**Background**

A consumer hobby brand wants a small, ready-to-fly radio-controlled model of a round-nosed, high-wing bush plane with a tail wheel. Buyers are new pilots flying from short grass in light wind. The brand sells its own transmitter and charger. A contract toy maker, a moulder of foam and small plastic parts, will build the plane.

**Goals**

- Span 580 mm; flying mass 90 g.
- Five channels: throttle, elevator, rudder and two separate ailerons that can droop together for landing.
- Levels itself when the sticks are released, and balances at least 10% of the wing chord ahead of its neutral point.
- 38 W drawn at full throttle, with static thrust above the flying weight.
- 6 minutes of ordinary flight.
- Control at 150 m.
- Ribbed control surfaces on wing and tailplane, as bush planes have.

**Constraints**

- 30,000 a year.
- At most US$28 ex works, without transmitter and charger.
- Battery: the brand's 7.4 V, 300 mAh pack, 35 x 20 x 12.5 mm, 19 g, with an XT30 power lead and a three-pin JST XH balance lead. The owner changes it without tools.
- With the landing gear off, the plane fits a carton of 650 x 450 x 120 mm inside. The owner fits and removes the gear without tools.
- It must take 3 g pull-ups and a flat landing at 1 m/s sink speed.
- At least 15 mm of air under the propeller with the fuselage level.
- Radio to ETSI EN 300 328.
- Electronics must be replaceable without cutting the body.
- The maker's foam comes out at 150 kg/m3 and does not fill plates much under 3 mm. It has no craftsmen for building or covering by hand.

The designer's answer:

**Ninety grams, and where they go**

Mass decides most of this aircraft, so I start there. The pack, motor, four servos, speed controller, plugs and spar come to about 47 g. That leaves 43 g for airframe, landing gear, wiring and fittings.

Built-up wood and film would be lightest, but the line can't cover wings by hand. Formed plastic skins are quick, but two skins of 0.4 mm polystyrene over 47,900 mm2 of wing weigh 40 g. A foam wing comes to about 29 g, so the airframe is foam.

At 150 kg/m3, foam has to be used thinly. A solid, flat-bottomed wing section is about 575 mm2. If I hollow the underside into a camber, leaving about 3.3 mm behind mid-chord, it is about 330 mm2. Over 490 mm of span that saves 245 x 490 x 0.00015 = 18 g. The middle stays flat to sit on the fuselage. The body is two shells with 3.2 mm walls, parted down the middle. Decks, ledges and pockets all open on that seam, so each shell leaves a plain two-part mould.

The tail sits some 240 mm behind the balance point and the pack only 53 mm ahead of it, so each gram aft costs 4.5 g at the pack. I therefore die-cut tailplane, fin and rudder from 2 mm sheet. The elevator needs its ribs, so it is moulded, 3.1 mm thick. Its grooves leave 2.7 mm locally, which the first mould shots must prove.

Even so, I estimate 137 g, 59 g of it foam. The balance comes out at 31% of the chord, with two helpers. The pack sits about 1 mm behind the firewall, and the propeller nut is steel. It weighs 3 g where aluminium would weigh 1 g, and those 2 g at 107 mm move the balance 1.6 mm forward. With a tail volume of 0.64, the neutral point is near 25% + 0.64 x 0.7 x 0.5 = 47%, allowing 0.7 for the tail's lower lift slope and 0.5 for downwash.

**Thrust without long legs**

38 W at 7.4 V is 5.1 A. A 1306 outrunner of 3,100 rpm/V makes 3.08 mN m per ampere, so about 16 mN m less its idle losses. I rate it at 14 mN m and 15,000 rpm. It drives a 122 mm propeller of 65 mm pitch directly, for an estimated 1.7 N. A geared motor with a 150 mm propeller would be more efficient, but it would leave 3 mm under the tips on these legs.

The motor bolts to a glass-filled nylon cross, 28 mm across, which comes out through the 30 mm cowl inlet. Four screws on an 11.5 mm radius take the 17 mN m peak torque at 0.4 N each. The cowl is 0.4 mm formed polystyrene. Air passes the firewall's windows and leaves through three belly openings, which also lighten the tail.

The pack can give 9 A, the controller 10 A. Its 2 A regulator covers four stalled servos at 0.35 A each plus the board.

**From servo to surface**

Drooping ailerons need a servo each. At the propeller's pitch speed of 16.25 m/s the dynamic pressure is 162 Pa. If all of it bore on one aileron, the moment would be 162 Pa x 216 x 26.3 mm x 13.1 mm = 12 mN m. A 2 g servo stalls at 34 mN m, and levers of 12.2 to 8 mm make that 52. A third of it, for continuous work, is still 17. The elevator needs 5 mN m against 38 at stall, and the rudder about 2 against 34. Plastic gears are enough, and they suit the price.

The tail servos sit over the belly near the balance point and push 0.7 mm spring wire aft. The elevator needs up to 0.6 N through a rod 259 mm long, which would buckle at 0.35 N. A guide at mid-length raises that to 1.3 N. The rods lie in channels on the seam and go in before the body closes. Z-bends hook straight into arms and horns, and a kink near each horn sets neutral.

Foam this thick can't be its own hinge. Pinned hinges mean small parts and alignment on four surfaces, so the price target picks adhesive tape. Ailerons and elevator are bevelled 30 degrees on the side away from the tape, for 20 and 25 degrees of travel. The rudder is thin enough to do without: a 1 mm gap beside 2 mm sheet closes at 2 x atan(0.5/2) = 28 degrees, and it moves 25. One horn serves all four surfaces.

**Wing loads and landings**

A 3 g pull-up lifts each half wing with 2.0 N. Unbraced, the moment at the cabin's edge is 247 N mm. A strut at 135 mm leaves 84 N mm outboard of it and pulls with 4.4 N. The upright 2.2 N of that, 3 mm from the upper screw, bends the strut's end with 2.2 x 3 / 1.9 = 3.5 MPa. The struts are nylon, 5 x 1.5 mm, identical left and right. A 1.5 mm carbon rod, 340 mm long, runs past both strut points. The wing hooks a tongue under the cabin roof and takes one screw behind.

At 1 m/s sink the aircraft brings 0.5 x 0.137 x 1 = 69 N mm of energy. Each spring-wire leg has a stiffness of about 2 N/mm, so it gives 5.9 mm and sees 11.7 N. At 36 mm from the socket that makes 422 N mm, or about 1,270 MPa in 1.5 mm wire. Stress goes with one over diameter, so 1.2 mm wire would see 1,600 MPa, too near its limit for daily landings. But the knee's 3 mm bend radius raises the stress on its inside 1.23 times, to 1,560 MPa in the 1.5 mm wire. It needs a wider bend or thicker wire. The wheels stand 15 mm ahead of the balance point, to keep the tail down.

The carton rules out fixed gear. The main wire is a loop that pushes into a slotted socket and latches on a sprung catch. One cut corner stops it going in backwards. The tail wire latches the same way, and rubber caps hold the wheels.

**Putting it together and getting back in**

The tail links and rod guides go into the right shell, then firewall, wing seat and gear sockets, then the left shell is glued on, its three pegs in the right one's sockets. Tail, controller, board, motor and cowl follow, then the finished wing.

For repairs, one wing screw and the two upper strut screws free the wing, whose leads have slack. The 35 x 29 mm board and the controller come out through the 60 x 30 mm cabin opening; both are held by peelable adhesive.

The pack hangs from a hook-and-loop pad above a latched belly hatch. The opening is 37 mm wide, which leaves 12 mm for a finger on each side. The plugs hang out on their leads to be joined.

**Against the brief**

- Span 580 mm: met.
- Mass 90 g: missed, at about 137 g. The parts other than foam weigh 78 g and the foam is already near its thinnest. Stall rises from about 5.5 to 6.8 m/s at a lift coefficient of 1, which a beginner will notice. At 90 g only 12 g would be left for foam, which no thinning reaches. Will you accept 137 g, or should we look for a moulder with lighter foam?
- Carton: met, 580 x 388 x 104 mm with gear off and propeller level.
- Propeller clearance: met, 17 mm; about 11 mm in the 1 m/s landing.
- Five channels, ribbed surfaces, tool-free pack: met.
- Tool-free gear: drawn so, but not shown to last. The tail catch bends about 0.45 mm, a strain of 1.5 x 1.05 x 0.45 / (5.8 x 5.8) = 2.1%, where ABS takes about 1.5% repeatedly. The main catch reaches 1.6%. Both tongues must be longer or thinner.
- Replaceable electronics: met for board and controller. Firm glue could tear the foam as a servo is prised out, so the four servos go in with the board's peelable adhesive. Its grip at servo stall, and their removal without harm to the foam, are to be tested.
- Balance margin: 16% by estimate; to be tested, as is self-levelling by the six-axis board.
- 38 W, and thrust above weight: 1.7 N against 1.34 N by estimate; to be tested.
- 6 minutes: allows 2.4 A on average from 80% of the pack. I expect less in cruise; to be tested.
- 3 g and 1 m/s: the strut has margin in the pull-up, 3.5 MPa against about 40 for damp nylon; the wire's knee lacks it. The landing's 2 x 11.7 / 1.34 = 17 g pushes each half wing, about 15 g, down with 2.5 N, which is some 5 N along its strut. Damp nylon of this size buckles at about 3 N even with clamped ends, so the struts must be thicker. Foam, glue lines and gear socket are to be tested.
- 150 m and EN 300 328: to be tested. The aerial is a 31 mm quarter wave.
- 30,000 a year: moulds, steel-rule dies and wire bending suit it.
- US$28: not costed; parts and moulding must be priced before release. Tape hinges, plastic-gear servos, die-cut tail parts and shared left and right pieces serve it.

Some weak spots stay open. Rod holes 0.1 mm loose at the servo and up to 0.16 mm at the horn give 0.26/9 = 1.7 degrees of play at the elevator and 2.5 at the rudder; if trials show wandering, the holes must be closer. The battery plug is the only switch, and there is no fuse, only the controller's own protection. Plugging in brings fingers near the propeller, so the board must hold the motor off until the pilot arms it from the transmitter with the throttle closed. That function isn't in the model yet. A short ahead of the controller could set the pack alight. Models this small fly without a fuse, since one blowing in the air would cost all control, so the instructions must have the owner check the leads for bare wire before plugging in, and unplug after every flight. That doesn't remove the hazard: do you want a fusible link in the pack's lead? The tail wheel doesn't steer. Cooling past the pack, which nearly covers the firewall's middle and lower windows, needs a full-throttle test.

The model below is the aircraft of 137 g, without lighter foam. Please don't release it until you have settled the mass and the fuse, and I have mended the gear's knee and catches and the struts, and added the arming; the servos' adhesive can still change during trials.

design.py (build123d, millimetres) builds the pieces and their assembly, and ends with product, the parts list, where each made piece names the folder of its shop programs. Part 1 of 3:

FILE: design.py
import functools
import math

from build123d import *

# The aircraft's own frame: x forward, y to the left, z up, from the thrust line under the wing's leading edge.

SIDES = (1, -1)  # left, right
LOW = (Align.CENTER, Align.CENTER, Align.MIN)
HIGH = (Align.CENTER, Align.CENTER, Align.MAX)
DRAFT, GLUE, PRESS = 1, 0.05, 0.04  # degrees; bond line; interference

# Wing: its saddle is z = 0 of its own frame
SPAN, CHORD, WING_Z, INCIDENCE, DIHEDRAL, ROOT = 580, 84, 37, 1, 1.5, 28
NOSE_Z, EDGE = 1.5, 2.6  # height of the leading edge; trailing edges are blunt enough for foam to fill
UPPER = [(0, NOSE_Z), (-1, 3.4), (-4, 5.7), (-10, 8), (-18, 9.3), (-26, 9.5), (-38, 8.8), (-50, 7.4)]  # straight from here aft
TIP = [(264, 0, -CHORD, 1), (269, -0.5, -83.5, 0.98), (274, -2, -81.5, 0.92), (279, -4.5, -76.5, 0.8), (283, -8, -69, 0.65),
       (286, -12, -61, 0.5), (288.5, -18, -51, 0.33), (SPAN / 2, -26, -41, 0.2)]  # y, leading edge, trailing edge, share of the thickness
HUMP = [(0, 5, 0.26), (8, 4.7, 0.26), (16, 3.4, 0.24), (23.5, 1.1, 0.2)]  # cabin roof: y, leading edge, added thickness
SHOULDER = 25.5  # the crease where the roof meets the wing
AILERON_X, AILERON_IN, AILERON_OUT, AILERON_T, END_GAP = -58, 45, 261, 3.2, 1
HINGE_GAP, HINGE_LAND, BEVEL = 0.5, 1, 30  # each side of a hinge line; blunt edge; relief angle
RIB_PITCH, RIB_R, RIB_DEPTH, RIB_START = 7, 1.5, 0.4, 5  # corrugation of ailerons and elevator
SPAR_D, SPAR_L, SPAR_X, SPAR_Z = 1.5, 340, -10.5, 2.4
CHANNEL_W, CHANNEL_DEEP, POCKET = 3, 0.9, 5  # servo lead channel and servo pocket
LEAD_X, LEAD_Z, LEAD_SLOPE, LEAD_TAPE = -25.5, 5.5, 6.5, (27, 77)  # flat land for the tape over the channel
TAB_X, TAB_L, TAB_W, TAB_Z, TAB_SLOPE, TAB_BOSS, TAB_FLOOR = -78, 10, 23, 3.5, 9, 5.6, 1.5
TONGUE_W, TONGUE_SLOPE = 28, 12
TAPE_W, TAPE_T = 8, 0.05
UNDER = [(-4.5, -0.8), (-10, 1.2), (-16, 3.4), (-23, 5.1), (-31, 5.8), (-40, 5.2), (-50, 4.1)]  # the underside is cambered outboard of the saddle
UNDER_Y, UNDER_ROWS = (20, 24), 6  # it runs out at the saddle, and over so many rows of the tip
ROOF_HOLLOW, ROOF_HALF = [(-24, 7.5), (-38, 7), (-66, 2.8)], 14  # room for the leads under the cabin roof: x, height
POD_X, POD_Y, POD_Z, POD_FLARE, STRUT_BOSS = (-40, -14), (81.5, 97), 1.5, 20, 10  # bosses for servo and strut

# Fuselage: x, half width, belly, top, widest line, fullness below and above (2 is an ellipse)
COWL_X, TAIL_X, WALL = 38, -278, 3.2
FUSELAGE = [(COWL_X, 25.5, -25.5, 25.5, 0, 2, 2), (31, 25.5, -26, 25.5, 0, 2.8, 2), (24, 25, -26.5, 26.5, 0, 3.6, 2.2), (16, 24.5, -27, 31, 0, 4, 2.7),
            (6, 24, -27, 38, 0, 4.3, 3.6), (-4, 23.5, -27, 41, 0, 4.5, 4.5), (-40, 23.5, -27, 40.5, 2, 4.5, 5), (-84, 23, -25.5, 36.5, 4, 4.5, 5),
            (-120, 20.5, -24, 31, 3, 4.5, 4.5), (-150, 18, -22.5, 26, 2, 4.5, 4.5), (-190, 14.5, -20, 19.5, 0, 4, 4), (-230, 10.5, -17.5, 14.5, -1, 4, 4),
            (-258, 7.5, -15, 12, -2, 3.5, 3.5), (-270, 5.5, -14, 7, -3, 3, 3), (TAIL_X, 4, -13, 1, -5, 3, 3)]
CROWN = 0.03  # slope of top and belly away from the seam
ROOM_X, NOSE_X, NOSE_BORE = (-259, 34), 52.5, 17
TAIL_BLOCK = (-238, -2)  # solid round the tailplane and the tail gear's socket: front, top
ROOF_Z, FLOOR_Z, LAND_Z = 32, -19.4, -22.5
CABIN_X, CABIN_HALF = (-68, -8), 15  # opening under the wing
DECK_X, DECK_Z = (9, 32), (7, 10.2)  # battery below, speed controller above
SERVO_DECK_X, SERVO_DECK_Z = (-31.5, -8.5), (1.4, 4.6)
LEDGE_Y, BOARD_Z, POCKET_PLAY = 11.5, 21, 0.1  # the board lies in a recess of two ledges
KEEL_X, KEEL_Z = (-40, -18), -12  # block round the gear socket
BULKHEAD_X, BULKHEAD_T, BULKHEAD_Z = -150, 3.2, [(-5.3, 4.8), (9.5, 30)]  # two bars for the rod guides
VENTS = [((-114, -90), 7), ((-175, -127), 8), ((-225, -185), 5.5)]  # openings in the belly: from x to x, half width; they let the cooling air out and lighten the tail
PEGS, PEG_D, PEG_H = [(39.5, 21), (-36, -18), (-266, 0.5)], 3.6, 2.5  # keys of the seam
TROUGH_X, ROD_ROOM = (-262, -214, -193), 1.3  # rudder rod's way: end, start of its floor, start
SLOT_X = (TAIL_X - 1, -245, -232)  # elevator rod's way: end, where it leaves the belly, start
SEAM_X, SEAM_W, SEAM_DEEP = -243, 0.8, 0.3  # line across the back over the tailplane

# Tail: tailplane, fin and rudder are cut from foam sheet, since the thinnest moulding would make the aircraft tail-heavy
TAIL_T, TAIL_Z, ELEVATOR_X = 2, -7.1, -280  # sheet; the tailplane's underside; hinge
TAILPLANE, TAIL_ROUND = [(12, -241.5, -300.5), (110, -255.5, -293)], (9, 6)  # y, leading edge, trailing edge; the tip's corners
ELEVATOR_T, ELEVATOR_TAPE, ELEVATOR_RIBS = 3.1, 200, 29  # moulded with its flutes, as thin as foam fills
RUDDER_X, RUDDER_Z, RUDDER_LEAN, BALANCE_Z, RUDDER_CUT = -265.5, 11, 4, 48, 17  # foot of the hinge; the balance starts so far up it
RUDDER_EDGE = [(16.5, BALANCE_Z), (11.5, 55), (3.5, 61), (-4, 62.5), (-10, 60.5), (-14, 55), (-17, 46), (-20, 28), (-21.2, 4)]
RUDDER_CHORD, FIN_TOP = 21.3, 18  # at the rudder's foot; how far the fin's top reaches ahead of the hinge
FIN_EDGE = [(-238, 51), (-229, 42), (-220, 33.5), (-210, 28), (-196, 25), (-178, 24.5), (-160, 24.8)]
FIN_FOOT, FIN_ROOT_Z = [(-160, 21), (-214, 13.5), (-217, 7)], 7
RUDDER_TAPE = (10, 46)

# Controls
HORN_T, HORN_X, HORN_HOLES, HORN_R, HORN_FOOT, HORN_HALF = 1.3, -1, (6, 9), 1.7, (-11, -4.2), 3
SPIKE_X, SPIKE_W, SPIKE_H = (-9.5, -5.5), 3, 3
AILERON_HORN_Y, ELEVATOR_HORN_Y, RUDDER_HORN_Z = 102, -4.6, 5
ROD_D, ROD_HOLE, KINK = 0.7, 0.8, (7, 6, 3.5)  # trimming kink near the horn: start, half length, height
EYE_LEAD = 0.2  # the horns' eyes are close on the rods, so that the surfaces centre, and countersunk, so that the Z-bends thread in
Z_BEND, Z_STEP, Z_UNDER, Z_TAIL = 2, 2.4, 2.1, 4  # Z-bends: radius, rod and tail off the middle of the eye, tail's length
GUIDE_W, GUIDE_H, GUIDE_WALL, GUIDE_L, GUIDE_SHIFT = 4, 3, 0.5, 8, 0.4  # an open channel that the foam closes
SERVO_L, SERVO_W, SERVO_UP, SERVO_DOWN, SERVO_AXIS, SERVO_EARS = 16, 8.2, 4.5, 9.5, 4, 22  # 2 g servo
SPLINE_D, COLLAR_Z, ARM_Z, ARM_T, ARM_HOLES = 3.9, 6.1, 8.1, 1, (6, 8)  # 28-tooth servo spline
WING_SERVO_X, TAIL_SERVO_X, TAIL_SERVO_Y = -23, -24, 4.15

# Power
COWL_R, COWL_FRONT, COWL_ROUND, COWL_T, COWL_TAPER, INLET_D = 25.5, 67, 7, 0.4, 3, 30
DOWN_THRUST, PROP_X = 2, 69
MOTOR_L, MOTOR_D, MOTOR_HOLES, SHAFT_D, STUD_D, STUD_FLAT = 15.5, 17.5, 6, 2, 3, 1.1  # 1306 outrunner: M2 on a 12 circle, M3 stud
STATOR_D, STATOR_Z, STATOR_H, TUBE_D, BEARING_D, BEARING_H, BEARING_Z = 13, 4.3, 6, 6, 5, 2.3, (1.2, 8.2)  # 682ZZ bearings
CROSS_T, POST_R, POST_D, POST_H = 1.5, 11.5, 4, 4.5  # the motor comes out through the inlet on its cross
FIREWALL_AF, FIREWALL_T, WINDOW_R, WINDOW_D = 40, 1.2, 12, 10
PITCH, HUB_D, HUB_H, HUB_PLAY, BLADE_Z, BLADE_LAND = 65, 8, 7, 0.15, 4, 0.7
BLADE = [(2.8, 5, 1.8), (8, 8, 1.8), (15, 11.5, 1.7), (24, 13.5, 1.6), (34, 13, 1.4), (44, 11, 1.2), (53, 8.5, 1), (58.5, 7, 0.9), (61, 5, 0.85)]  # radius, chord, thickness
STEEPEST, PROP_TURN = 38, -9
SPINNER_D, SPINNER_L, SPINNER_SKIRT, SPINNER_TIP, SPINNER_TAP, SPINNER_DRILL, TOMMY_D, TOMMY_Z = 8, 11.5, 4, 1, 5.5, 6.8, 1.5, 8.6
SCREW_D, PILOT_D, CLEAR_D = 1.7, 1.3, 1.9  # tapping screws
PLATE, STOUT = 1, 1.2  # walls of small mouldings, and of those under load

# Electrics
BOARD_X, BOARD_HALF, BOARD_T, BOARD_R = (-67, -32), 14.5, 0.8, 2  # passes through the cabin opening
SOCKET_X, SOCKET_Y = -35.5, (3.5, -3.5, -10.5, 10.5)  # left aileron, right aileron, elevator, rudder
SOCKET, PLUG, PLUG_OUT = (2.9, 5, 4.25), (1.9, 4, 5), 2  # JST SH, 3 pins
THROTTLE_AT, THROTTLE_SOCKET, THROTTLE_PLUG, THROTTLE_PITCH = (-58, 8), (4.5, 7.9, 6), (3.4, 6.9, 6.8), 2  # JST PH, 3 pins
ESC, ESC_X = (24, 12, 5.5), 24
BATTERY, BATTERY_X, PAD, PAD_X = (35, 12.5, 20), 27.5, (22, 12, 2), 21  # two 602030 cells on edge; moved aft along the pad to trim the balance
BATTERY_DROP, BATTERY_PLAY = 4, 1.25  # room to lower it off the pad before it slides
XT30, XT30_PITCH, XT30_L, XT30_DEEP, XT30_GRIP = (10.2, 5.2), 5, 12, 5, 8.5  # XT30 pair with its sleeves
POWER_AT, BALANCE_AT = (6, 11.9), (6, -12)  # where the loose plugs are stowed, on the hatch beside the battery
BALANCE_PLUG, BALANCE_PITCH = (9.8, 4.1, 7.5), 2.5  # JST XH, 3 pins
BULLET_PITCH, BULLET_T, BULLET_L, BULLET_DEEP, BULLET_GRIP = 2, 3.6, 7, 4, 4.5  # keyed motor plug with 1 mm bullet contacts
POWER_D, PHASE_D, SUPPLY_D, CORE_D, CORE_PITCH = 1.6, 1.3, 1, 0.6, 0.7  # over the insulation: AWG 22, 24, 26 and 32
AERIAL_AT, AERIAL_L = (-64.5, -9.5), 31

# Battery hatch
FRAME_X, FRAME_HALF, FRAME_T, HATCH_X, HATCH_HALF, HATCH_PLAY = (-18, 32.5), 20.5, 2, (-15.5, 28.5), 18.5, 0.3  # finger and thumb pass beside the battery
FRAME_CORNER, HATCH_CORNER, HATCH_LUG = (12, 6.5), (9, 5), 3  # the front corners follow the nose; lugs that the hatch shuts on
HATCH_GAP, HATCH_TAPE, HATCH_OPEN = 1.2, 24, 130  # free length and width of the tape that hinges it
LATCH_W, LATCH_T, LATCH_TOP, LATCH_LEG, LATCH_LEAN, LATCH_GRIP, BARB, LATCH_PRESSED = 8, 1.5, -11.5, -8, 2.3, -27, 1.2, 8

# Landing gear and struts
STANCE, AXLE_X, AXLE_Z, TRACK, TYRE_D, TYRE_W, TYRE_R = 11, -10.5, -65.5, 95, 25, 8, 3
RIM_D, FLANGE_D, BOSS_D, BOSS_HALF, WHEEL_PLAY = 9, 13, 3.9, 5.3, 0.2
GEAR_D, GEAR_X, GEAR_HALF, GEAR_TOP, GEAR_KNEE, ANKLE_Y = 1.5, -24, 14, -17, -30, 40.8
GEAR_KEY = 6  # one corner of the loop is cut off, so that it latches one way round only
GEAR_SOCKET_Z, GEAR_SOCKET_HALF, GEAR_SOCKET_BACK = (-27, -15), 16.2, -33
SLOT_PLAY, GEAR_CATCH, TAIL_CATCH, CATCH_ROOM = 0.12, (8, 0.75), (6, 0.58), 1  # width and reach of the catches under the wires, and room behind them
FAIRING_FROM, FAIRING_L, FAIRING_TOP, FAIRING_FOOT, FAIRING_T, FAIRING_OFF = 6, 33, 15, 6, 0.8, 3.3
CLIP_X, CLIP_L, CLIP_BARB, CLIP_H, CLIP_GRIP, REST_X = (8, 24), 7, 0.3, 1.5, 0.2, (2.5, 30)
CAP_D, CAP_L, CAP_DEEP, CAP_GRIP = 3.8, 6, 5, 0.2  # rubber caps stretched on the axles
TAIL_WHEEL_X, TAIL_WHEEL_D, TAIL_WHEEL_W, TAIL_HUB_HALF = -264, 12, 3, 2.2
TAIL_GEAR_D, TAIL_GEAR_X, TAIL_GEAR_TOP, TAIL_KNEE, TAIL_ANKLE_Y, TAIL_FOOT = 1, -254, -8.8, -18.5, -5.5, 14
TAIL_SOCKET_X, TAIL_SOCKET_Z = (-256, -238), (-16.5, TAIL_Z - TAPE_T)
STRUT_X, STRUT_Y, STRUT_W, STRUT_T, STRUT_PAD = -29.5, (12, 135), 5, 1.5, 6
SEAT_D, SEAT_H, SEAT_FLANGE = 4, 5.5, 7


def sin(angle):
    return math.sin(math.radians(angle))


def cos(angle):
    return math.cos(math.radians(angle))


def tan(angle):
    return math.tan(math.radians(angle))


def spot(place, x=0, y=0, z=0):
    return (place * Pos(x, y, z)).position


def way(place, x=0, y=0, z=1):
    return spot(place, x, y, z) - spot(place)


def between(pair):
    return sum(pair) / 2


# Where things sit
DATUM = TYRE_D / 2 - AXLE_X * sin(STANCE) - AXLE_Z * cos(STANCE)
TAIL_WHEEL_Z = (TAIL_WHEEL_D / 2 - DATUM - TAIL_WHEEL_X * sin(STANCE)) / cos(STANCE)
STAND = Pos(0, 0, DATUM) * Rot(0, -STANCE, 0)
WING = Pos(0, 0, WING_Z) * Rot(0, -INCIDENCE, 0)
PANEL = {s: Pos(0, s * ROOT, 0) * Rot(s * DIHEDRAL, 0, 0) * Pos(0, -s * ROOT, 0) for s in SIDES}  # in the wing
AFT_SLOPE = math.degrees(math.atan2(UPPER[-1][1] - EDGE, UPPER[-1][0] + CHORD))
AILERON_Z = EDGE + (AILERON_X + CHORD) * tan(AFT_SLOPE)
AILERON_MID = (AILERON_IN + AILERON_OUT) / 2
AILERON_HINGE = {s: WING * PANEL[s] * Pos(AILERON_X, s * AILERON_MID, AILERON_Z) * Rot(0, -AFT_SLOPE, 0) for s in SIDES}
ELEVATOR_HINGE = Pos(ELEVATOR_X, 0, TAIL_Z)
RUDDER_POST = Pos(RUDDER_X, 0, RUDDER_Z) * Rot(0, RUDDER_LEAN, 0)
RUDDER_HINGE = RUDDER_POST * Pos(0, -TAIL_T / 2, 0)
AILERON_HORN = {s: AILERON_HINGE[s] * Pos(0, s * (AILERON_HORN_Y - AILERON_MID), -AILERON_T) for s in SIDES}
LEAD_LAND = Pos(LEAD_X, 0, LEAD_Z) * Rot(0, LEAD_SLOPE, 0)  # in a panel
ELEVATOR_HORN = ELEVATOR_HINGE * Pos(0, ELEVATOR_HORN_Y, 0)
RUDDER_HORN = RUDDER_HINGE * Pos(0, 0, RUDDER_HORN_Z) * Rot(-90, 0, 0)
WING_SERVO = {s: PANEL[s] * Pos(WING_SERVO_X, s * (AILERON_HORN_Y - ARM_Z), POCKET - SERVO_W / 2) * Rot(-s * 90, 0, 0) for s in SIDES}  # in the wing
TAIL_SERVO = {s: Pos(TAIL_SERVO_X, s * TAIL_SERVO_Y, SERVO_DECK_Z[1]) * Rot(0, 0, 180) for s in SIDES}  # left: rudder, right: elevator
SERVOS = [WING * WING_SERVO[1], WING * WING_SERVO[-1], TAIL_SERVO[-1], TAIL_SERVO[1]]
ARMS = [servo * Rot(0, 0, turn) for servo, turn in zip(SERVOS, (90, -90, 90, -90))]
HORNS = [AILERON_HORN[1], AILERON_HORN[-1], ELEVATOR_HORN, RUDDER_HORN]
ARM_EYES = [spot(arm, ARM_HOLES[k], 0, ARM_Z) for arm, k in zip(ARMS, (1, 1, 1, 0))]
HORN_EYES = [spot(horn, HORN_X, 0, -HORN_HOLES[k]) for horn, k in zip(HORNS, (1, 1, 1, 0))]
MOTOR = Pos(PROP_X, 0, 0) * Rot(0, 90 + DOWN_THRUST, 0) * Pos(0, 0, -MOTOR_L) * Rot(0, 0, 90)
FIREWALL = MOTOR * Pos(0, 0, -CROSS_T - POST_H - FIREWALL_T)
ROTOR = MOTOR * Rot(0, 0, PROP_TURN)
WING_SCREW = WING * Pos(TAB_X, 0, 0)
STRUT_TOP = spot(WING * PANEL[1], STRUT_X, STRUT_Y[1], 0).Z - PLATE / 2
SEATS = {s: Pos(STRUT_X, s * STRUT_Y[1], STRUT_TOP) for s in SIDES}
WHEELS = {s: Pos(AXLE_X, s * TRACK / 2, AXLE_Z) * Rot(-s * 90, 0, 0) for s in SIDES}
TAIL_WHEEL = Pos(TAIL_WHEEL_X, 0, TAIL_WHEEL_Z) * Rot(-90, 0, 0)
GEAR_CATCH_AT, TAIL_CATCH_AT = Pos(GEAR_X, 0, 0), Pos(TAIL_GEAR_X + 2 * TAIL_GEAR_D + TAIL_CATCH[0] / 2, 0, 0) * Rot(0, 0, -90)
BATTERY_Z = DECK_Z[0] - PAD[2] - BATTERY[2] / 2
BELLY_Z = LAND_Z - FRAME_T
POWER = Pos(*POWER_AT, BELLY_Z + PLATE + XT30[1] / 2) * Rot(0, 90, 0) * Rot(0, 0, 90)
BALANCE = Pos(*BALANCE_AT, BELLY_Z + PLATE + BALANCE_PLUG[1] / 2) * Rot(0, -90, 0) * Rot(0, 0, 90)
MOTOR_SOCKET = FIREWALL * Pos(0, WINDOW_R, FIREWALL_T + 2)
SOCKETS = [Pos(SOCKET_X, y, BOARD_Z + BOARD_T) for y in SOCKET_Y]
THROTTLE = Pos(*THROTTLE_AT, BOARD_Z + BOARD_T)


def rod_ends(k):
    """Both eyes of pushrod k: z lies along the hole, toward the rod, and x along the Z-bend's tail."""
    holes = way(ARMS[k]), way(ARMS[k]) if k < 2 else way(HORNS[k], 0, 1, 0)
    aft = HORN_EYES[k] + holes[1] * Z_STEP - ARM_EYES[k] - holes[0] * Z_STEP
    return [Plane(eye, x_dir=tail - hole * tail.dot(hole), z_dir=hole).location for eye, hole, tail in zip((ARM_EYES[k], HORN_EYES[k]), holes, (-aft, aft))]


def rod_path(k):
    """Corners of pushrod k, from the Z-bend in its servo arm to the Z-bend in its horn."""
    front, back = ([spot(end, x, 0, z) for x, z in ((0, Z_STEP), (0, -Z_UNDER), (Z_TAIL, -Z_UNDER))] for end in rod_ends(k))
    aft = (back[0] - front[0]).normalized()
    start, half, height = KINK
    kink = [back[0] - aft * (start + 2 * half), back[0] - aft * (start + half) - way(rod_ends(k)[1]) * height, back[0] - aft * start]
    return [*reversed(front), *kink, *back]


def on_rod(k, x):
    front, back = rod_path(k)[2], rod_path(k)[-3]
    return front + (back - front) * ((x - front.X) / (back.X - front.X))


def rod_place(k):
    return Plane(ARM_EYES[k], x_dir=ARM_EYES[k] - HORN_EYES[k], z_dir=way(ARMS[k])).location


def guide_place(k):
    centre = on_rod(k, BULKHEAD_X)
    return Plane(centre + Vector(0, -math.copysign(GUIDE_SHIFT, centre.Y), 0), x_dir=Vector(0, 0, 1).cross(on_rod(k, 0) - centre), z_dir=on_rod(k, 0) - centre).location


def gear_path():
    end = TRACK / 2 + BOSS_HALF + WHEEL_PLAY + CAP_DEEP
    leg = [(GEAR_X, GEAR_HALF, GEAR_KNEE), (AXLE_X, ANKLE_Y, AXLE_Z), (AXLE_X, end, AXLE_Z)]
    loop = [(GEAR_X, -GEAR_HALF, GEAR_TOP - GEAR_KEY), (GEAR_X, GEAR_KEY - GEAR_HALF, GEAR_TOP), (GEAR_X, GEAR_HALF, GEAR_TOP)]
    return [Vector(x, -y, z) for x, y, z in reversed(leg)] + [Vector(p) for p in loop + leg]


def tail_gear_path():
    return [Vector(p) for p in [(TAIL_GEAR_X + TAIL_FOOT, 0, TAIL_GEAR_TOP), (TAIL_GEAR_X, 0, TAIL_GEAR_TOP), (TAIL_GEAR_X, 0, TAIL_KNEE),
                                (TAIL_WHEEL_X, TAIL_ANKLE_Y, TAIL_WHEEL_Z), (TAIL_WHEEL_X, TAIL_HUB_HALF + WHEEL_PLAY + CAP_DEEP, TAIL_WHEEL_Z)]]


def fairing_place(side):
    knee, ankle = Vector(GEAR_X, side * GEAR_HALF, GEAR_KNEE), Vector(AXLE_X, side * ANKLE_Y, AXLE_Z)
    down = (ankle - knee).normalized()
    return Plane(knee + down * FAIRING_FROM, x_dir=down, z_dir=down.cross(Vector(side, 0, 0))).location


def bullet_width(pins):
    return (pins + 1) * BULLET_PITCH


def block(x, y, z):
    """A box between pairs of x, y and z."""
    return Solid.make_box(abs(x[1] - x[0]), abs(y[1] - y[0]), abs(z[1] - z[0]), Plane((min(x), min(y), min(z))))


def prism(corners, along):
    return Solid.extrude(Face(Wire.make_polygon(corners)), along)


def from_seam(x, z, depth, draft=DRAFT):
    """A pocket that opens on the fuselage's seam; with a negative draft, the room that a rib takes."""
    rims = [Wire.make_polygon([(x[0] + e, y, z[0] + e), (x[1] - e, y, z[0] + e), (x[1] - e, y, z[1] - e), (x[0] + e, y, z[1] - e)]) for y in (-1, depth) for e in [y * tan(draft)]]
    return Solid.make_loft(rims, ruled=True)


def hatch_outline(x, half, corner):
    """Corners of the hatch, its frame or its opening, seen from below."""
    left = [(x[0], half), (x[1] - corner[0], half), (x[1], half - corner[1])]
    return [(u, -v) for u, v in left] + left[::-1]


def bent_wire(corners, diameter, radius=None):
    with BuildPart() as wire:
        with BuildLine():
            FilletPolyline(*corners, radius=radius or 2 * diameter)
        with BuildSketch(Plane(corners[0], z_dir=corners[1] - corners[0])):
            Circle(diameter / 2)
        sweep()
    return wire.part


# ---------------------------------------------------------------- fuselage

def faired(rows, count):
    """Rows at even steps, on curves that pass through the given ones without overshooting."""
    steps = [math.hypot(b[0] - a[0], 2.5 * max(abs(v - u) for u, v in zip(a[1:4], b[1:4])), 15 * (b[5] - a[5])) for a, b in zip(rows, rows[1:])]
    rates = [[(v - u) / h for u, v in zip(a, b)] for a, b, h in zip(rows, rows[1:], steps)]
    slopes = [rates[0], *([2 * p * q / (p + q) if p * q > 0 else 0 for p, q in zip(a, b)] for a, b in zip(rates, rates[1:])), rates[-1]]
    out = []
    for i in range(count):
        s, k = i * sum(steps) / (count - 1), 0
        while k < len(steps) - 1 and s > steps[k]:
            s, k = s - steps[k], k + 1
        t, h = s / steps[k], steps[k]
        out.append([(1 + 2 * t) * (1 - t) ** 2 * a + t * (1 - t) ** 2 * h * p + t * t * (3 - 2 * t) * b + t * t * (t - 1) * h * q
                    for a, b, p, q in zip(rows[k], rows[k + 1], slopes[k], slopes[k + 1])])
    return out


def former(x, half, belly, top, widest, n_below, n_above, wall=0, past=0.5):
    """The left half of the fuselage's section at x, reaching a little past the seam."""
    points = []
    for k in range(21):
        c, s = cos(9 * k), sin(9 * k)
        n, height = (n_above, top - widest) if c > 0 else (n_below, widest - belly)
        size = max(half, height)
        n = 1 / (0.5 - math.log2((size * 2 ** (0.5 - 1 / n) - wall) / (size - wall)))  # fuller inside, so that the corners are no thicker than the wall
        r = (abs(c) ** n + abs(s) ** n) ** (-1 / n)
        points.append((x, (half - wall + past) * r * s - past, widest + (height - wall - CROWN * half * r * s) * r * c))
    ends = [Vector(0, 1, -CROWN), Vector(0, -1, -CROWN)]
    curve = Edge.make_spline(points, [e * math.dist(*pair) for e, pair in zip(ends, (points[:2], points[-2:]))], parameters=list(range(21)), scale=False)
    return Face(Wire([curve, Edge.make_line(points[-1], points[0])]))


@functools.cache
def fuselage_skin():
    """The left half, solid."""
    with BuildPart() as skin:
        loft([former(*row) for row in faired(FUSELAGE, 40)])
        with Locations(Pos(COWL_X, 0, 0) * Rot(0, 90, 0) * Rot(0, 0, -90)):  # spigot for the cowl
            spigot = COWL_R - COWL_T - GLUE
            Cone(spigot, spigot - (NOSE_X - COWL_X) * tan(COWL_TAPER), NOSE_X - COWL_X, align=LOW)
        split(bisect_by=Plane.XZ, keep=Keep.BOTTOM)
        add(WING * from_seam((-CHORD - 0.4, 30), (0, 20), 30, -DRAFT / 2), mode=Mode.SUBTRACT)  # wing saddle
        add(from_seam((FRAME_X[0] - 0.2, FRAME_X[1] + 0.2), (-40, LAND_Z), 30, -DRAFT / 2), mode=Mode.SUBTRACT)  # land for the hatch frame
    return skin.part


def tail_seam():
    """The groove across the left half of the back."""
    a, b = next((a, b) for a, b in zip(FUSELAGE, FUSELAGE[1:]) if b[0] < SEAM_X)
    row = [u + (v - u) * (SEAM_X - a[0]) / (b[0] - a[0]) for u, v in zip(a, b)]
    band = block((SEAM_X - SEAM_W / 2, SEAM_X + SEAM_W / 2), (0, row[1] + 2), (TAIL_Z + TAIL_T / 2, row[3] + 2))
    return band - Solid.extrude(Pos(-SEAM_W, 0, 0) * former(*row, wall=SEAM_DEEP), (2 * SEAM_W, 0, 0))


@functools.cache
def fuselage_room():
    """What both shells leave free, drawn for the left."""
    rows = [row for row in faired(FUSELAGE, 40) if row[0] > ROOM_X[0] - 9]
    slopes = [0, *((a[3] - b[3]) / (a[0] - b[0]) for a, b in zip(rows, rows[2:])), 0]
    rows = [[*row[:3], row[3] - WALL * (math.hypot(1, slope) - 1), *row[4:]] for row, slope in zip(rows, slopes)]  # as thick under the windscreen as elsewhere
    with BuildPart() as room:
        loft([former(*row, wall=WALL, past=0.8) for row in rows])
        add(from_seam(ROOM_X, (-60, ROOF_Z), 30), mode=Mode.INTERSECT)
        add(from_seam((KEEL_X[1] - 5, 60), (-40, FLOOR_Z), 30, -DRAFT), mode=Mode.SUBTRACT)
        add(from_seam((TAIL_X, TROUGH_X[1]), (FIN_ROOT_Z + 2, 40), 30, -DRAFT), mode=Mode.SUBTRACT)  # grips the fin
        add(from_seam(KEEL_X, (-40, KEEL_Z), 30, -DRAFT), mode=Mode.SUBTRACT)
        add(from_seam((TAIL_X, TAIL_BLOCK[0]), (-40, TAIL_BLOCK[1]), 30, -DRAFT), mode=Mode.SUBTRACT)
        add([from_seam(*deck, 30, -DRAFT / 2) for deck in ((DECK_X, DECK_Z), (SERVO_DECK_X, SERVO_DECK_Z))], mode=Mode.SUBTRACT)
        add(block((BOARD_X[0] - WALL, BOARD_X[1] + WALL), (LEDGE_Y, 30), (BOARD_Z - WALL, BOARD_Z + BOARD_T)), mode=Mode.SUBTRACT)  # ledge for the board
        add([from_seam((BULKHEAD_X - BULKHEAD_T / 2, BULKHEAD_X + BULKHEAD_T / 2), z, 30, -DRAFT / 2) for z in BULKHEAD_Z], mode=Mode.SUBTRACT)
    return room.part


def fuselage_pockets():
    """Openings and seats that both shells have on their seam, drawn for the left."""
    grip, tail_grip = (wire / 2 + SLOT_PLAY + STOUT + 2 * GLUE for wire in (GEAR_D, TAIL_GEAR_D))
    catch_x = spot(TAIL_CATCH_AT).X
    bay = hatch_outline((HATCH_X[0] - BARB - HATCH_PLAY, HATCH_X[1]), HATCH_HALF, HATCH_CORNER)
    reach = FIREWALL_AF / 2 + 2 * GLUE
    corners = [(reach / cos(22.5) * cos(a), reach / cos(22.5) * sin(a), -GLUE) for a in (22.5 + 45 * k for k in range(8))]
    return [
        Solid.make_cylinder(NOSE_BORE, NOSE_X - ROOM_X[1] + 4, Plane((ROOM_X[1] - 2, 0, 0), x_dir=(0, -1, 0), z_dir=(1, 0, 0))),
        FIREWALL * prism(corners, (0, 0, FIREWALL_T + 2 * GLUE)),
        from_seam(CABIN_X, (ROOF_Z - 3, WING_Z + 3), CABIN_HALF),
        prism([(x, max(y, -1), LAND_Z - 2) for x, y in [bay[0], *bay[2:]]], (0, 0, FLOOR_Z - LAND_Z + 4)),
        from_seam((DECK_X[1] - 5, spot(FIREWALL).X + FIREWALL_T / 4), (FLOOR_Z, 0), BATTERY[1] / 2 + BATTERY_PLAY, -DRAFT / 10),  # the battery's nose
        from_seam((TAIL_SERVO_X - SERVO_AXIS - 2 * POCKET_PLAY, TAIL_SERVO_X - SERVO_AXIS + SERVO_L + 2 * POCKET_PLAY), (SERVO_DECK_Z[0] - 1, SERVO_DECK_Z[1] + 1), TAIL_SERVO_Y + SERVO_W / 2 + GLUE),
        block((BOARD_X[0] - POCKET_PLAY, BOARD_X[1] + POCKET_PLAY), (-1, BOARD_HALF + POCKET_PLAY), (BOARD_Z, BOARD_Z + 2 * BOARD_T)),
        *[from_seam(x, (-30, -12), half) for x, half in VENTS],
        from_seam((TAB_X - SEAT_D / 2 - 0.2, TAB_X + SEAT_D / 2 + 0.2), (ROOF_Z - 2, WING_Z + 2), SEAT_D / 2 + 0.1),
        from_seam((GEAR_SOCKET_BACK - GLUE, GEAR_X + grip), (-30, GEAR_SOCKET_Z[0] + SEAT_H + GLUE), GEAR_SOCKET_HALF + GLUE, DRAFT / 2),
        from_seam((GEAR_X - grip, GEAR_X + grip), (-30, GEAR_SOCKET_Z[1] + GLUE), GEAR_SOCKET_HALF + GLUE, DRAFT / 2),
        from_seam((GEAR_X - grip - CATCH_ROOM, GEAR_X), (-30, GEAR_SOCKET_Z[1] - STOUT / 2), GEAR_CATCH[0] / 2 + 1),
        from_seam((TAIL_SOCKET_X[0] - GLUE, TAIL_SOCKET_X[1] + GLUE), (-20, TAIL_Z), tail_grip),
        from_seam((catch_x - TAIL_CATCH[0] / 2 - 0.5, catch_x + TAIL_CATCH[0] / 2 + 0.5), (TAIL_SOCKET_Z[0] + 2 * STOUT, TAIL_Z), tail_grip + CATCH_ROOM),
        from_seam((RUDDER_X - 1, FIN_EDGE[-1][0] + 0.2), (FIN_ROOT_Z, 30), TAIL_T / 2 + GLUE),
        block((TAIL_X - 1, TAILPLANE[0][1] + GLUE), (-1, TAILPLANE[0][0]), (TAIL_Z - 2 * GLUE, TAIL_Z + TAIL_T + GLUE)),
    ]


def guide_seat(k):
    """A notch in the bar, which runs on to the seam if the guide doesn't lie across it."""
    place = guide_place(k)
    reach = 8 * (abs(spot(place).Y) > GUIDE_W / 2)
    inward = -math.copysign(1, way(place, 1, 0, 0).Y * spot(place).Y)
    with BuildPart() as seat:
        with BuildSketch(place):
            with Locations((inward * reach / 2, 0)):
                Rectangle(GUIDE_W + reach + 2 * GLUE, GUIDE_H + 2 * GLUE)
        extrude(amount=GUIDE_L / 2, both=True)
    return seat.part


def rudder_trough():
    """The rudder rod's way through the right shell: a slot beside the fin that runs out in a trough."""
    end, opening, start = (on_rod(3, x) for x in TROUGH_X)
    outline = [(start.X, FIN_ROOT_Z), (opening.X, FIN_ROOT_Z), (opening.X, opening.Z - ROD_ROOM), (end.X, end.Z - ROD_ROOM), (end.X, 25), (start.X, 25)]
    plan = [(start.X, 1), (end.X, 1), (end.X, end.Y - ROD_ROOM), (start.X, start.Y - ROD_ROOM)]
    return prism([(x, 2, z) for x, z in outline], (0, -20, 0)) & prism([(x, y, 0) for x, y in plan], (0, 0, 30))


def elevator_slot():
    """The elevator rod's way through the right shell: a channel, open on the seam, that runs out through the belly."""
    end, opening, start = (on_rod(2, x) for x in SLOT_X)
    outline = [(p.X, p.Z + rise) for p, rise in ((start, ROD_ROOM), (start, -ROD_ROOM), (opening, -ROD_ROOM), (opening, -10), (end, -10), (end, ROD_ROOM))]
    plan = [(start.X, 1), (end.X, 1), (end.X, -15), (opening.X - 1, -15), (opening.X, opening.Y - ROD_ROOM), (start.X, start.Y - ROD_ROOM)]
    return prism([(x, 2, z) for x, z in outline], (0, -20, 0)) & prism([(x, y, -30) for x, y in plan], (0, 0, 30))


def seam_pegs(play=0):
    return [Solid.make_cone(PEG_D / 2 + play, PEG_D / 2 - 0.2 + play, PEG_H + 0.5 + 4 * play, Plane((x, 0.5, z), z_dir=(0, -1, 0))) for x, z in PEGS]


def make_left_shell():
    with BuildPart() as shell:
        add(fuselage_skin())
        add(fuselage_room(), mode=Mode.SUBTRACT)
        add(fuselage_pockets(), mode=Mode.SUBTRACT)
        add([guide_seat(3), tail_seam()], mode=Mode.SUBTRACT)
        add(seam_pegs())
    return shell.part


def make_right_shell():
    with BuildPart() as shell:
        add(fuselage_skin().mirror(Plane.XZ))
        add(fuselage_room().mirror(Plane.XZ), mode=Mode.SUBTRACT)
        add([pocket.mirror(Plane.XZ) for pocket in fuselage_pockets()], mode=Mode.SUBTRACT)
        add([guide_seat(2), guide_seat(3), rudder_trough(), elevator_slot(), *seam_pegs(GLUE)], mode=Mode.SUBTRACT)
        add(tail_seam().mirror(Plane.XZ), mode=Mode.SUBTRACT)
    return shell.part


def cowl_form(inset):
    """The cowl as a solid about z, so far under its outside."""
    length = COWL_FRONT - COWL_X
    with BuildPart() as form:
        Cone(COWL_R - inset, COWL_R - inset - (length - inset) * tan(COWL_TAPER), length - inset, align=LOW)
        fillet(form.edges().filter_by(GeomType.CIRCLE).sort_by(Axis.Z)[-1], COWL_ROUND - inset)
    return form.part


def make_cowl():
    with BuildPart() as cowl:
        add(cowl_form(0))
        add(cowl_form(COWL_T), mode=Mode.SUBTRACT)
        Cylinder(INLET_D / 2, 2 * COWL_FRONT, mode=Mode.SUBTRACT)
    return cowl.part


def make_firewall():
    with BuildPart() as wall:
        with BuildSketch():
            RegularPolygon(FIREWALL_AF / 2, 8, major_radius=False, rotation=22.5)
            Circle(WINDOW_D / 2, mode=Mode.SUBTRACT)
            with PolarLocations(WINDOW_R, 4):  # cooling air, and the motor's plug
                Circle(WINDOW_D / 2, mode=Mode.SUBTRACT)
            with Locations((0, WINDOW_R + BULLET_T / 2 + GLUE)):  # flat for the motor's socket
                Rectangle(WINDOW_D, WINDOW_D / 2, align=(Align.CENTER, Align.MIN))
        extrude(amount=FIREWALL_T)
        with Locations((0, 0, FIREWALL_T)), PolarLocations(POST_R, 4, 45):
            Cone(POST_D / 2 + POST_H * tan(DRAFT), POST_D / 2, POST_H, align=LOW)
        with Locations((0, 0, FIREWALL_T + POST_H)), PolarLocations(POST_R, 4, 45):
            CounterSinkHole(PILOT_D / 2, SCREW_D / 2 + 0.1, counter_sink_angle=90)
    return wall.part


def make_motor_cross():
    with BuildPart() as cross:
        with BuildSketch():
            Circle(MOTOR_HOLES + 0.5)
            for turn in (45, -45):
                SlotCenterToCenter(2 * POST_R, POST_D + 1, rotation=turn)
            Circle(BEARING_D / 2, mode=Mode.SUBTRACT)
            with PolarLocations(MOTOR_HOLES, 4, 45):
                Circle(1.1, mode=Mode.SUBTRACT)  # M2
            with PolarLocations(POST_R, 4, 45):
                Circle(CLEAR_D / 2, mode=Mode.SUBTRACT)
        extrude(amount=-CROSS_T)
    return cross.part


def make_wing_seat():
    """Glued under the cabin roof; its boss rises to the saddle on z = 0."""
    roof = ROOF_Z - spot(WING_SCREW).Z - 0.15
    with BuildPart() as seat:
        with BuildSketch(Plane.XY.offset(roof)):
            RectangleRounded(TAB_L, TAB_W - 3, 2)
        extrude(amount=-PLATE)
        with Locations((0, 0, roof)):
            Cone(SEAT_D / 2, SEAT_D / 2 + roof * tan(DRAFT), -roof, align=LOW)
        CounterSinkHole(PILOT_D / 2, SCREW_D / 2 + 0.1, counter_sink_angle=90)
    return seat.part


# ---------------------------------------------------------------- wing

def aerofoil(y, front=0, back=-CHORD, full=1, hump=0):
    rise = max(abs(y) - ROOT, 0) * tan(DIHEDRAL)

    def at(x, z):
        share = full + hump if z > EDGE else (1 + full) / 2
        return Vector(front + x * (front - back) / CHORD, y, rise + NOSE_Z + (z - NOSE_Z) * share)

    nose, upper, lower = [at(-6, 0), at(-2, 0.3), *(at(*p) for p in UPPER)], at(-CHORD, EDGE), at(-CHORD, 0)
    knots = [0, 4, 6.5, 8.7, 12.5, 19, 27, 35, 47, 59]
    k = (front - back) / CHORD
    curve = Edge.make_spline(nose, [Vector(k, 0, 0), (upper - nose[-1]).normalized() * k], parameters=knots, scale=False)
    return Face(Wire([curve, Edge.make_line(nose[-1], upper), Edge.make_line(upper, lower), Edge.make_line(lower, nose[0])]))


def servo_pocket(side):
    """Case, ears and arm of a servo that lies on its side, open downward."""
    mid, play = SERVO_AXIS - SERVO_L / 2, 0.15
    with BuildPart() as pocket:
        with BuildSketch(Plane.XZ):
            with Locations((mid, (SERVO_UP - SERVO_DOWN) / 2)):
                Rectangle(SERVO_L + 2 * play, SERVO_UP + SERVO_DOWN + 2 * play)
            with Locations((mid, PLATE / 2)):
                Rectangle(SERVO_EARS + 2 * play, PLATE + 4 * play)
            with Locations((-2, ARM_Z - 1)):
                Rectangle(SERVO_L - 3.7, 7)
        extrude(amount=SERVO_W / 2 + GLUE, both=True)
    return WING_SERVO[side] * pocket.part


def tab_place():
    return Pos(TAB_X, 0, TAB_Z) * Rot(0, -TAB_SLOPE, 0)


@functools.cache
def wing_skin():
    edge, front, hump = HUMP[-1]
    with BuildPart() as skin:
        loft([aerofoil(edge, front, hump=hump), aerofoil(SHOULDER), aerofoil(ROOT), aerofoil(TIP[0][0])], ruled=True)
        loft([aerofoil(*row) for row in TIP])
        mirror(about=Plane.XZ)
        loft([aerofoil(y, front, hump=hump) for y, front, hump in [(-y, f, h) for y, f, h in HUMP[:0:-1]] + HUMP])
    return skin.part


def under_section(y, front=0, back=-CHORD, full=1):
    """The air under the cambered underside at y; it sinks with the upper face, so that the wall stays as thick."""
    rise, sink = (y - ROOT) * tan(DIHEDRAL), (1 - full) * (max(z for _, z in UPPER) - NOSE_Z)
    at = lambda x, z: Vector(front + x * (front - back) / CHORD, y, rise + z - sink)
    arch, end = [at(*p) for p in UNDER], at(-CHORD - 1, EDGE - AILERON_T - tan(AFT_SLOPE))
    curve = Edge.make_spline(arch, parameters=[UNDER[0][0] - x for x, _ in UNDER])
    corners = [arch[-1], end, end - Vector(0, 0, 2), arch[0] - Vector(0, 0, 2), arch[0]]
    return Face(Wire([curve, *(Edge.make_line(a, b) for a, b in zip(corners, corners[1:]))]))


def undercamber():
    """What is taken from under the left wing, around the bosses for its servo and strut."""
    with BuildPart() as air:
        loft([under_section(UNDER_Y[0], full=0.25), under_section(UNDER_Y[1]), *(under_section(*row) for row in TIP[:UNDER_ROWS])], ruled=True)
        with BuildSketch(PANEL[1] * Pos(between(POD_X), between(POD_Y), POD_Z)):
            RectangleRounded(POD_X[1] - POD_X[0], POD_Y[1] - POD_Y[0], 3)
        extrude(amount=UPPER[5][1] - POD_Z, taper=-POD_FLARE, mode=Mode.SUBTRACT)
        with Locations(PANEL[1] * Pos(STRUT_X, STRUT_Y[1], 0)):
            Cone(STRUT_BOSS / 2, STRUT_BOSS / 2 + UPPER[5][1] * tan(POD_FLARE), UPPER[5][1], align=LOW, mode=Mode.SUBTRACT)
    return air.part


def spar_path():
    left = [spot(PANEL[1], SPAR_X, y, SPAR_Z) for y in (ROOT, SPAR_L / 2)]
    return [Vector(p.X, -p.Y, p.Z) for p in reversed(left)] + left


def make_wing():
    groove, case_y = SPAR_D / 2 + GLUE, AILERON_HORN_Y - ARM_Z - SERVO_DOWN
    air, spar = undercamber(), spar_path()
    with BuildPart() as wing:
        add(wing_skin())
        add([air, air.mirror(Plane.XZ)], mode=Mode.SUBTRACT)
        for s in SIDES:
            add(PANEL[s] * block((-CHORD - 1, AILERON_X + HINGE_GAP), (s * (AILERON_IN - END_GAP), s * (AILERON_OUT + END_GAP)), (-2, 12)), mode=Mode.SUBTRACT)
            add(servo_pocket(s), mode=Mode.SUBTRACT)
            add(PANEL[s] * LEAD_LAND * block((-TAPE_W / 2 - 0.2, TAPE_W / 2 + 0.2), (s * (LEAD_TAPE[0] - 0.5), s * (LEAD_TAPE[1] + 0.5)), (-2, 0)), mode=Mode.SUBTRACT)
            add(PANEL[s] * block((LEAD_X - CHANNEL_W / 2, LEAD_X + CHANNEL_W / 2), (s * (ROOF_HALF - 2), s * (case_y + 1)), (-2, LEAD_Z + CHANNEL_DEEP)), mode=Mode.SUBTRACT)
            with Locations(Pos(spot(WING.inverse() * SEATS[s]))):
                Cylinder(SEAT_D / 2 + 0.1, SEAT_H + 0.1, align=LOW, mode=Mode.SUBTRACT)
                Cylinder(SEAT_FLANGE / 2 + 0.1, PLATE + GLUE, align=LOW, mode=Mode.SUBTRACT)
        add(prism([(x, -ROOF_HALF, z) for x, z in [(ROOF_HOLLOW[0][0] + 0.3, -1), *ROOF_HOLLOW, (ROOF_HOLLOW[-1][0] - 0.2, -1)]], (0, 2 * ROOF_HALF, 0)), mode=Mode.SUBTRACT)
        add(prism([p + Vector(-groove, math.copysign(0.5, p.Y), groove) for p in spar] + [(SPAR_X - groove, s * (SPAR_L / 2 + 0.5), -1) for s in SIDES], (2 * groove, 0, 0)), mode=Mode.SUBTRACT)
        with BuildSketch(tab_place()):
            RectangleRounded(TAB_L + 0.3, TAB_W + 0.3, 1.1)
        extrude(amount=3, dir=(0, 0, 1), mode=Mode.SUBTRACT)
        with Locations((TAB_X, 0, 0)):
            Cylinder(TAB_BOSS / 2 + 0.1, 12, mode=Mode.SUBTRACT)
    return wing.part


def corrugation(start, end):
    """One flute, from a point on a surface to a point beyond its trailing edge."""
    start, end = Vector(start), Vector(end)
    lift = Vector(0, 0, RIB_R - RIB_DEPTH)
    return Solid.make_cone(RIB_R - RIB_DEPTH / 2, RIB_R, (end - start).length, Plane(start + lift, x_dir=(0, 1, 0), z_dir=end - start))


def horn_slot():
    return block((SPIKE_X[0] - 0.1, SPIKE_X[1] + 0.1), (-SPIKE_W / 2 - GLUE, SPIKE_W / 2 + GLUE), (-1, 8))


def aileron(side):
    """About the middle of its hinge line, which lies in its upper face."""
    chord, length = (CHORD + AILERON_X) / cos(AFT_SLOPE), AILERON_OUT - AILERON_IN
    count = int(length / RIB_PITCH)
    with BuildPart() as flap:
        with BuildSketch(Plane.XZ):
            Polygon((-HINGE_GAP, 0), (-chord, 0), (-chord, -AILERON_T), (-HINGE_GAP - (AILERON_T - HINGE_LAND) * tan(BEVEL + AFT_SLOPE), -AILERON_T), (-HINGE_GAP, -HINGE_LAND), align=None)
        extrude(amount=length / 2, both=True)
        add([corrugation((-RIB_START, y, 0), (-chord - 1, y, 0)) for y in ((k - (count - 1) / 2) * RIB_PITCH for k in range(count))], mode=Mode.SUBTRACT)
        add(Pos(0, side * (AILERON_HORN_Y - AILERON_MID), -AILERON_T) * horn_slot(), mode=Mode.SUBTRACT)
    return flap.part


def make_left_aileron():
    return aileron(1)


def make_right_aileron():
    with BuildPart() as flap:
        add(aileron(1).mirror(Plane.XZ))
    return flap.part


def tape(length):
    with BuildPart() as strip:
        Box(TAPE_W, length, TAPE_T, align=LOW)
    return strip.part


def make_aileron_tape():
    return tape(AILERON_OUT - AILERON_IN - 2)


def make_elevator_tape():
    return tape(ELEVATOR_TAPE)


def make_rudder_tape():
    return tape(RUDDER_TAPE[1] - RUDDER_TAPE[0])


def make_hatch_tape():
    return tape(HATCH_TAPE)


def make_lead_tape():
    return tape(LEAD_TAPE[1] - LEAD_TAPE[0])


def make_spar():
    """A straight rod, sprung to the dihedral as it is glued in."""
    return bent_wire(spar_path(), SPAR_D, SPAR_L)


def make_wing_tab():
    """Glued over its whole face, it spreads the wing screw's pull over the foam; its boss stands on the seat."""
    with BuildPart() as tab:
        with BuildSketch(Pos(-TAB_X, 0, 0) * tab_place()):
            RectangleRounded(TAB_L, TAB_W, 1)
        extrude(amount=PLATE, dir=(0, 0, 1))
        Cylinder(TAB_BOSS / 2, TAB_Z + PLATE / 2, align=LOW)
        with Locations((0, 0, 2 * TAB_Z)):
            CounterBoreHole(CLEAR_D / 2, SCREW_D + 0.1, 2 * TAB_Z - TAB_FLOOR)
    return tab.part


TONGUE_STEP = CABIN_X[1] - 1.5
TONGUE_Z = spot(WING.inverse(), CABIN_X[1], 0, ROOF_Z).Z - 0.3
TONGUE_X = (TONGUE_STEP - 14, TONGUE_STEP + 8)


def tongue_line():
    """The upper face of the tongue, from its glued foot to the lip that slides under the cabin roof."""
    lip = lambda x: TONGUE_Z - (x - CABIN_X[1]) * tan(TONGUE_SLOPE)
    return [(TONGUE_X[0], 0), (TONGUE_STEP - 1, 0), (TONGUE_STEP, lip(TONGUE_STEP)), (TONGUE_X[1], lip(TONGUE_X[1]))]


def make_wing_tongue():
    a, b, c, d = tongue_line()
    with BuildPart() as tongue:
        with BuildSketch(Plane.XZ):
            Polygon(a, (a[0], -PLATE), (b[0] - 0.8, -PLATE), (c[0] - 0.8, c[1] - 0.85), (d[0], d[1] - PLATE), d, c, b, align=None)
        extrude(amount=TONGUE_W / 2, both=True)
    return tongue.part


def strut_line():
    """The strut's upper face, from under the gear socket to under the wing."""
    return [(STRUT_Y[0] - STRUT_PAD / 2, GEAR_SOCKET_Z[0]), (STRUT_Y[0] + STRUT_PAD + 1, GEAR_SOCKET_Z[0]), (STRUT_Y[1] - STRUT_PAD / 2, STRUT_TOP), (STRUT_Y[1] + STRUT_PAD / 2, STRUT_TOP)]


def make_strut():
    line = strut_line()
    with BuildPart() as strut:
        with BuildSketch(Plane.YZ):
            Polygon(*[(y, z - STRUT_T) for y, z in line], *reversed(line), align=None)
        extrude(amount=STRUT_W / 2, both=True)
        fillet([e for e in strut.edges() if e.length > 50 or abs(e.tangent_at().Y) > 0.99], 0.5)
        with Locations(*[(0, y, STRUT_TOP + 1) for y in STRUT_Y]):
            Hole(CLEAR_D / 2)
    return strut.part


def make_strut_seat():
    with BuildPart() as seat:
        Cylinder(SEAT_FLANGE / 2, PLATE, align=LOW)
        Cone(SEAT_D / 2, SEAT_D / 2 - SEAT_H * tan(DRAFT), SEAT_H, align=LOW)
        with Locations(Rot(180, 0, 0)):
            CounterSinkHole(PILOT_D / 2, SCREW_D / 2 + 0.1, counter_sink_angle=90)
    return seat.part


# ---------------------------------------------------------------- tail

def tail_plan():
    """Tailplane and elevator in one, seen from above."""
    (root, front, back), (tip, tip_front, tip_back) = TAILPLANE
    with BuildSketch(Plane.XY.offset(TAIL_Z)) as plan:
        Polygon((front, 0), (front, root), (tip_front, tip), (tip_back, tip), (back, root), (back, 0), align=None)
        for k, radius in enumerate(TAIL_ROUND):
            fillet(plan.vertices().group_by(Axis.Y)[-1].sort_by(Axis.X)[k - 1], radius)
        mirror(about=Plane.XZ)
    return plan.sketch


def make_tailplane():
    with BuildPart() as plane:
        extrude(tail_plan(), amount=TAIL_T, dir=(0, 0, 1))
        split(bisect_by=Plane.YZ.offset(ELEVATOR_X + HINGE_GAP))
    return plane.part

def make_elevator():
    (root, _, back), (tip, _, tip_back) = TAILPLANE
    top, flutes = TAIL_Z + ELEVATOR_T, []
    for k in range(ELEVATOR_RIBS):
        y = (k - (ELEVATOR_RIBS - 1) / 2) * RIB_PITCH
        edge = back + (tip_back - back) * max(abs(y) - root, 0) / (tip - root)
        flutes.append(corrugation((ELEVATOR_X - RIB_START + 1, y, top), (edge - 1, y, top)))
    lean = (ELEVATOR_T + 1 - HINGE_LAND) * tan(BEVEL)
    relief = [(60, -1), (-HINGE_GAP, -1), (-HINGE_GAP, HINGE_LAND), (-HINGE_GAP - lean, ELEVATOR_T + 1), (60, ELEVATOR_T + 1)]
    with BuildPart() as elevator:
        extrude(tail_plan(), amount=ELEVATOR_T, dir=(0, 0, 1))
        add(ELEVATOR_HINGE * prism([(x, -SPAN / 4, z) for x, z in relief], (0, SPAN / 2, 0)), mode=Mode.SUBTRACT)
        add(flutes, mode=Mode.SUBTRACT)
        add(ELEVATOR_HORN * horn_slot(), mode=Mode.SUBTRACT)
    return elevator.part


def make_fin():
    post = [spot(RUDDER_POST, HINGE_GAP, 0, z) for z in ((FIN_ROOT_Z - RUDDER_Z) / cos(RUDDER_LEAN), BALANCE_Z - END_GAP)]
    tip = spot(RUDDER_POST, FIN_TOP, 0, BALANCE_Z - END_GAP)
    with BuildPart() as fin:
        with BuildSketch(Plane.XZ):
            with BuildLine():
                Spline((tip.X, tip.Z), *FIN_EDGE)
                Polyline(FIN_EDGE[-1], *FIN_FOOT, (post[0].X, FIN_ROOT_Z), (post[1].X, post[1].Z), (tip.X, tip.Z))
            make_face()
        extrude(amount=TAIL_T / 2, both=True)
    return fin.part


def make_rudder():
    """About the foot of its post; the horn balance reaches forward over the fin."""
    foot = [(-x, -x * tan(RUDDER_CUT)) for x in (RUDDER_CHORD, HINGE_GAP)]
    with BuildPart() as rudder:
        with BuildSketch(Plane.XZ):
            with BuildLine():
                Spline(*RUDDER_EDGE, foot[0])
                Polyline(*foot, (-HINGE_GAP, BALANCE_Z), RUDDER_EDGE[0])
            make_face()
        extrude(amount=TAIL_T / 2, both=True)
        add(RUDDER_POST.inverse() * RUDDER_HORN * horn_slot(), mode=Mode.SUBTRACT)
    return rudder.part


# ---------------------------------------------------------------- controls

def make_horn():
    """The hinge line is the y axis, the surface z = 0."""
    with BuildPart() as horn:
        with BuildSketch(Plane.XZ):
            Polygon((SPIKE_X[0], -STOUT), (HORN_X - 1.2, -HORN_HOLES[1] - 1.2), (HORN_X + HORN_R, -HORN_HOLES[1]), (HORN_X + HORN_R, 1 - HORN_HOLES[0]), (SPIKE_X[1], -STOUT), align=None)
            with Locations((HORN_X, -HORN_HOLES[1])):
                Circle(HORN_R)
            with Locations(*[(HORN_X, -h) for h in HORN_HOLES]):
                Circle(ROD_HOLE / 2, mode=Mode.SUBTRACT)
        extrude(amount=HORN_T / 2, both=True)
        chamfer(horn.edges().filter_by(GeomType.CIRCLE).filter_by(lambda e: e.radius < ROD_HOLE), EYE_LEAD)
        add(block(HORN_FOOT, (-HORN_HALF, HORN_HALF), (-STOUT, 0)))
        with Locations((between(SPIKE_X), 0, 0)):
            Box(SPIKE_X[1] - SPIKE_X[0], SPIKE_W, SPIKE_H, align=LOW)
        chamfer(horn.edges().group_by(Axis.Z)[-1].filter_by(Axis.Y), 0.5)
    return horn.part


def own_rod_path(k):
    return [spot(rod_place(k).inverse(), *p) for p in rod_path(k)] if k < 2 else rod_path(k)


def make_aileron_rod():
    return bent_wire(own_rod_path(0), ROD_D, Z_BEND)


def make_elevator_rod():
    return bent_wire(own_rod_path(2), ROD_D, Z_BEND)


def make_rudder_rod():
    return bent_wire(own_rod_path(3), ROD_D, Z_BEND)


def make_rod_guide():
    with BuildPart() as guide:
        with BuildSketch():
            Rectangle(GUIDE_W, GUIDE_H)
            with Locations((0, GUIDE_WALL)):
                Rectangle(GUIDE_W - 2 * GUIDE_WALL, GUIDE_H, mode=Mode.SUBTRACT)
        extrude(amount=GUIDE_L / 2, both=True)
    return guide.part


def make_servo_case():
    """The ears' underside is z = 0, the output's axis is z."""
    mid = SERVO_AXIS - SERVO_L / 2
    with BuildPart() as case:
        with BuildSketch(Plane.XY.offset(-SERVO_DOWN)):
            with Locations((mid, 0)):
                RectangleRounded(SERVO_L, SERVO_W, 0.6)
        extrude(amount=SERVO_DOWN + SERVO_UP)
        with BuildSketch():
            with Locations((mid, 0)):
                RectangleRounded(SERVO_EARS, SERVO_W - 1.4, 1)
                with GridLocations(SERVO_EARS - 3, 0, 2, 1):
                    Circle(0.6, mode=Mode.SUBTRACT)
        extrude(amount=PLATE)
        with BuildSketch(Plane.XY.offset(SERVO_UP)):  # covers of the last two gears
            Circle(3.5)
            with Locations((-4.5, 0)):
                Circle(2)
        extrude(amount=COLLAR_Z - SERVO_UP)
        with Locations((0, 0, COLLAR_Z)):
            Hole(SPLINE_D / 2 + 0.03, 4)
    return case.part


def make_servo_output():
    with BuildPart() as output:
        with Locations((0, 0, ARM_Z - ARM_T / 2)):
            Cylinder(SPLINE_D / 2, 5.3, align=HIGH)
    return output.part


def make_servo_arm():
    with BuildPart() as arm:
        with BuildSketch(Plane.XY.offset(ARM_Z)):
            SlotCenterPoint((ARM_HOLES[1] / 2, 0), (0, 0), 2.8)
            with Locations(*[(r, 0) for r in ARM_HOLES]):
                Circle(ROD_HOLE / 2, mode=Mode.SUBTRACT)
        extrude(amount=ARM_T / 2, both=True)
        with Locations((0, 0, ARM_Z + ARM_T / 2)):
            Cylinder(2.8, 2.3, align=HIGH)
            Cylinder(1.3, 0.7, align=LOW)  # head of its screw
        with Locations((0, 0, ARM_Z - ARM_T / 2)):
            Cylinder(SPLINE_D / 2, 2, align=HIGH, mode=Mode.SUBTRACT)
        with Locations((0, 0, ARM_Z + 1.2)):
            for turn in (0, 90):
                Box(1.6, 0.35, 0.8, rotation=(0, 0, turn), mode=Mode.SUBTRACT)
    return arm.part


# ---------------------------------------------------------------- motor and propeller

def make_motor_base():
    with BuildPart() as base:
        with BuildSketch():
            Circle(MOTOR_HOLES + 2)
            with PolarLocations(MOTOR_HOLES + 1.5, 3, 270, 270):
                Circle(2.6, mode=Mode.SUBTRACT)
            with PolarLocations(MOTOR_HOLES, 4, 45):
                Circle(1, mode=Mode.SUBTRACT)
        extrude(amount=2.6)
        Cylinder(TUBE_D / 2, BEARING_Z[1] + BEARING_H, align=LOW)
        with Locations((-MOTOR_HOLES - 1.5, 0, 1.4)):  # sleeve of the three leads
            Box(3, 4, 1.8)
        Cylinder(BEARING_D / 2 - 0.4, 2 * MOTOR_L, mode=Mode.SUBTRACT)
        Cylinder(BEARING_D / 2, BEARING_Z[0] + BEARING_H, align=LOW, mode=Mode.SUBTRACT)
        with Locations((0, 0, BEARING_Z[1])):
            Cylinder(BEARING_D / 2, BEARING_H, align=LOW, mode=Mode.SUBTRACT)
    return base.part


def make_motor_stator():
    with BuildPart() as stator:
        with BuildSketch(Plane.XY.offset(STATOR_Z)):
            Circle(STATOR_D / 2)
            Circle(STATOR_D / 2 - 0.6, mode=Mode.SUBTRACT)
            with PolarLocations(STATOR_D / 2, 9, 20):
                Rectangle(2, 1, mode=Mode.SUBTRACT)
            with PolarLocations(4.7, 9):
                Rectangle(3, 1.1)
            Circle(TUBE_D / 2 + 0.6)
            Circle(TUBE_D / 2, mode=Mode.SUBTRACT)
        extrude(amount=STATOR_H)
    return stator.part
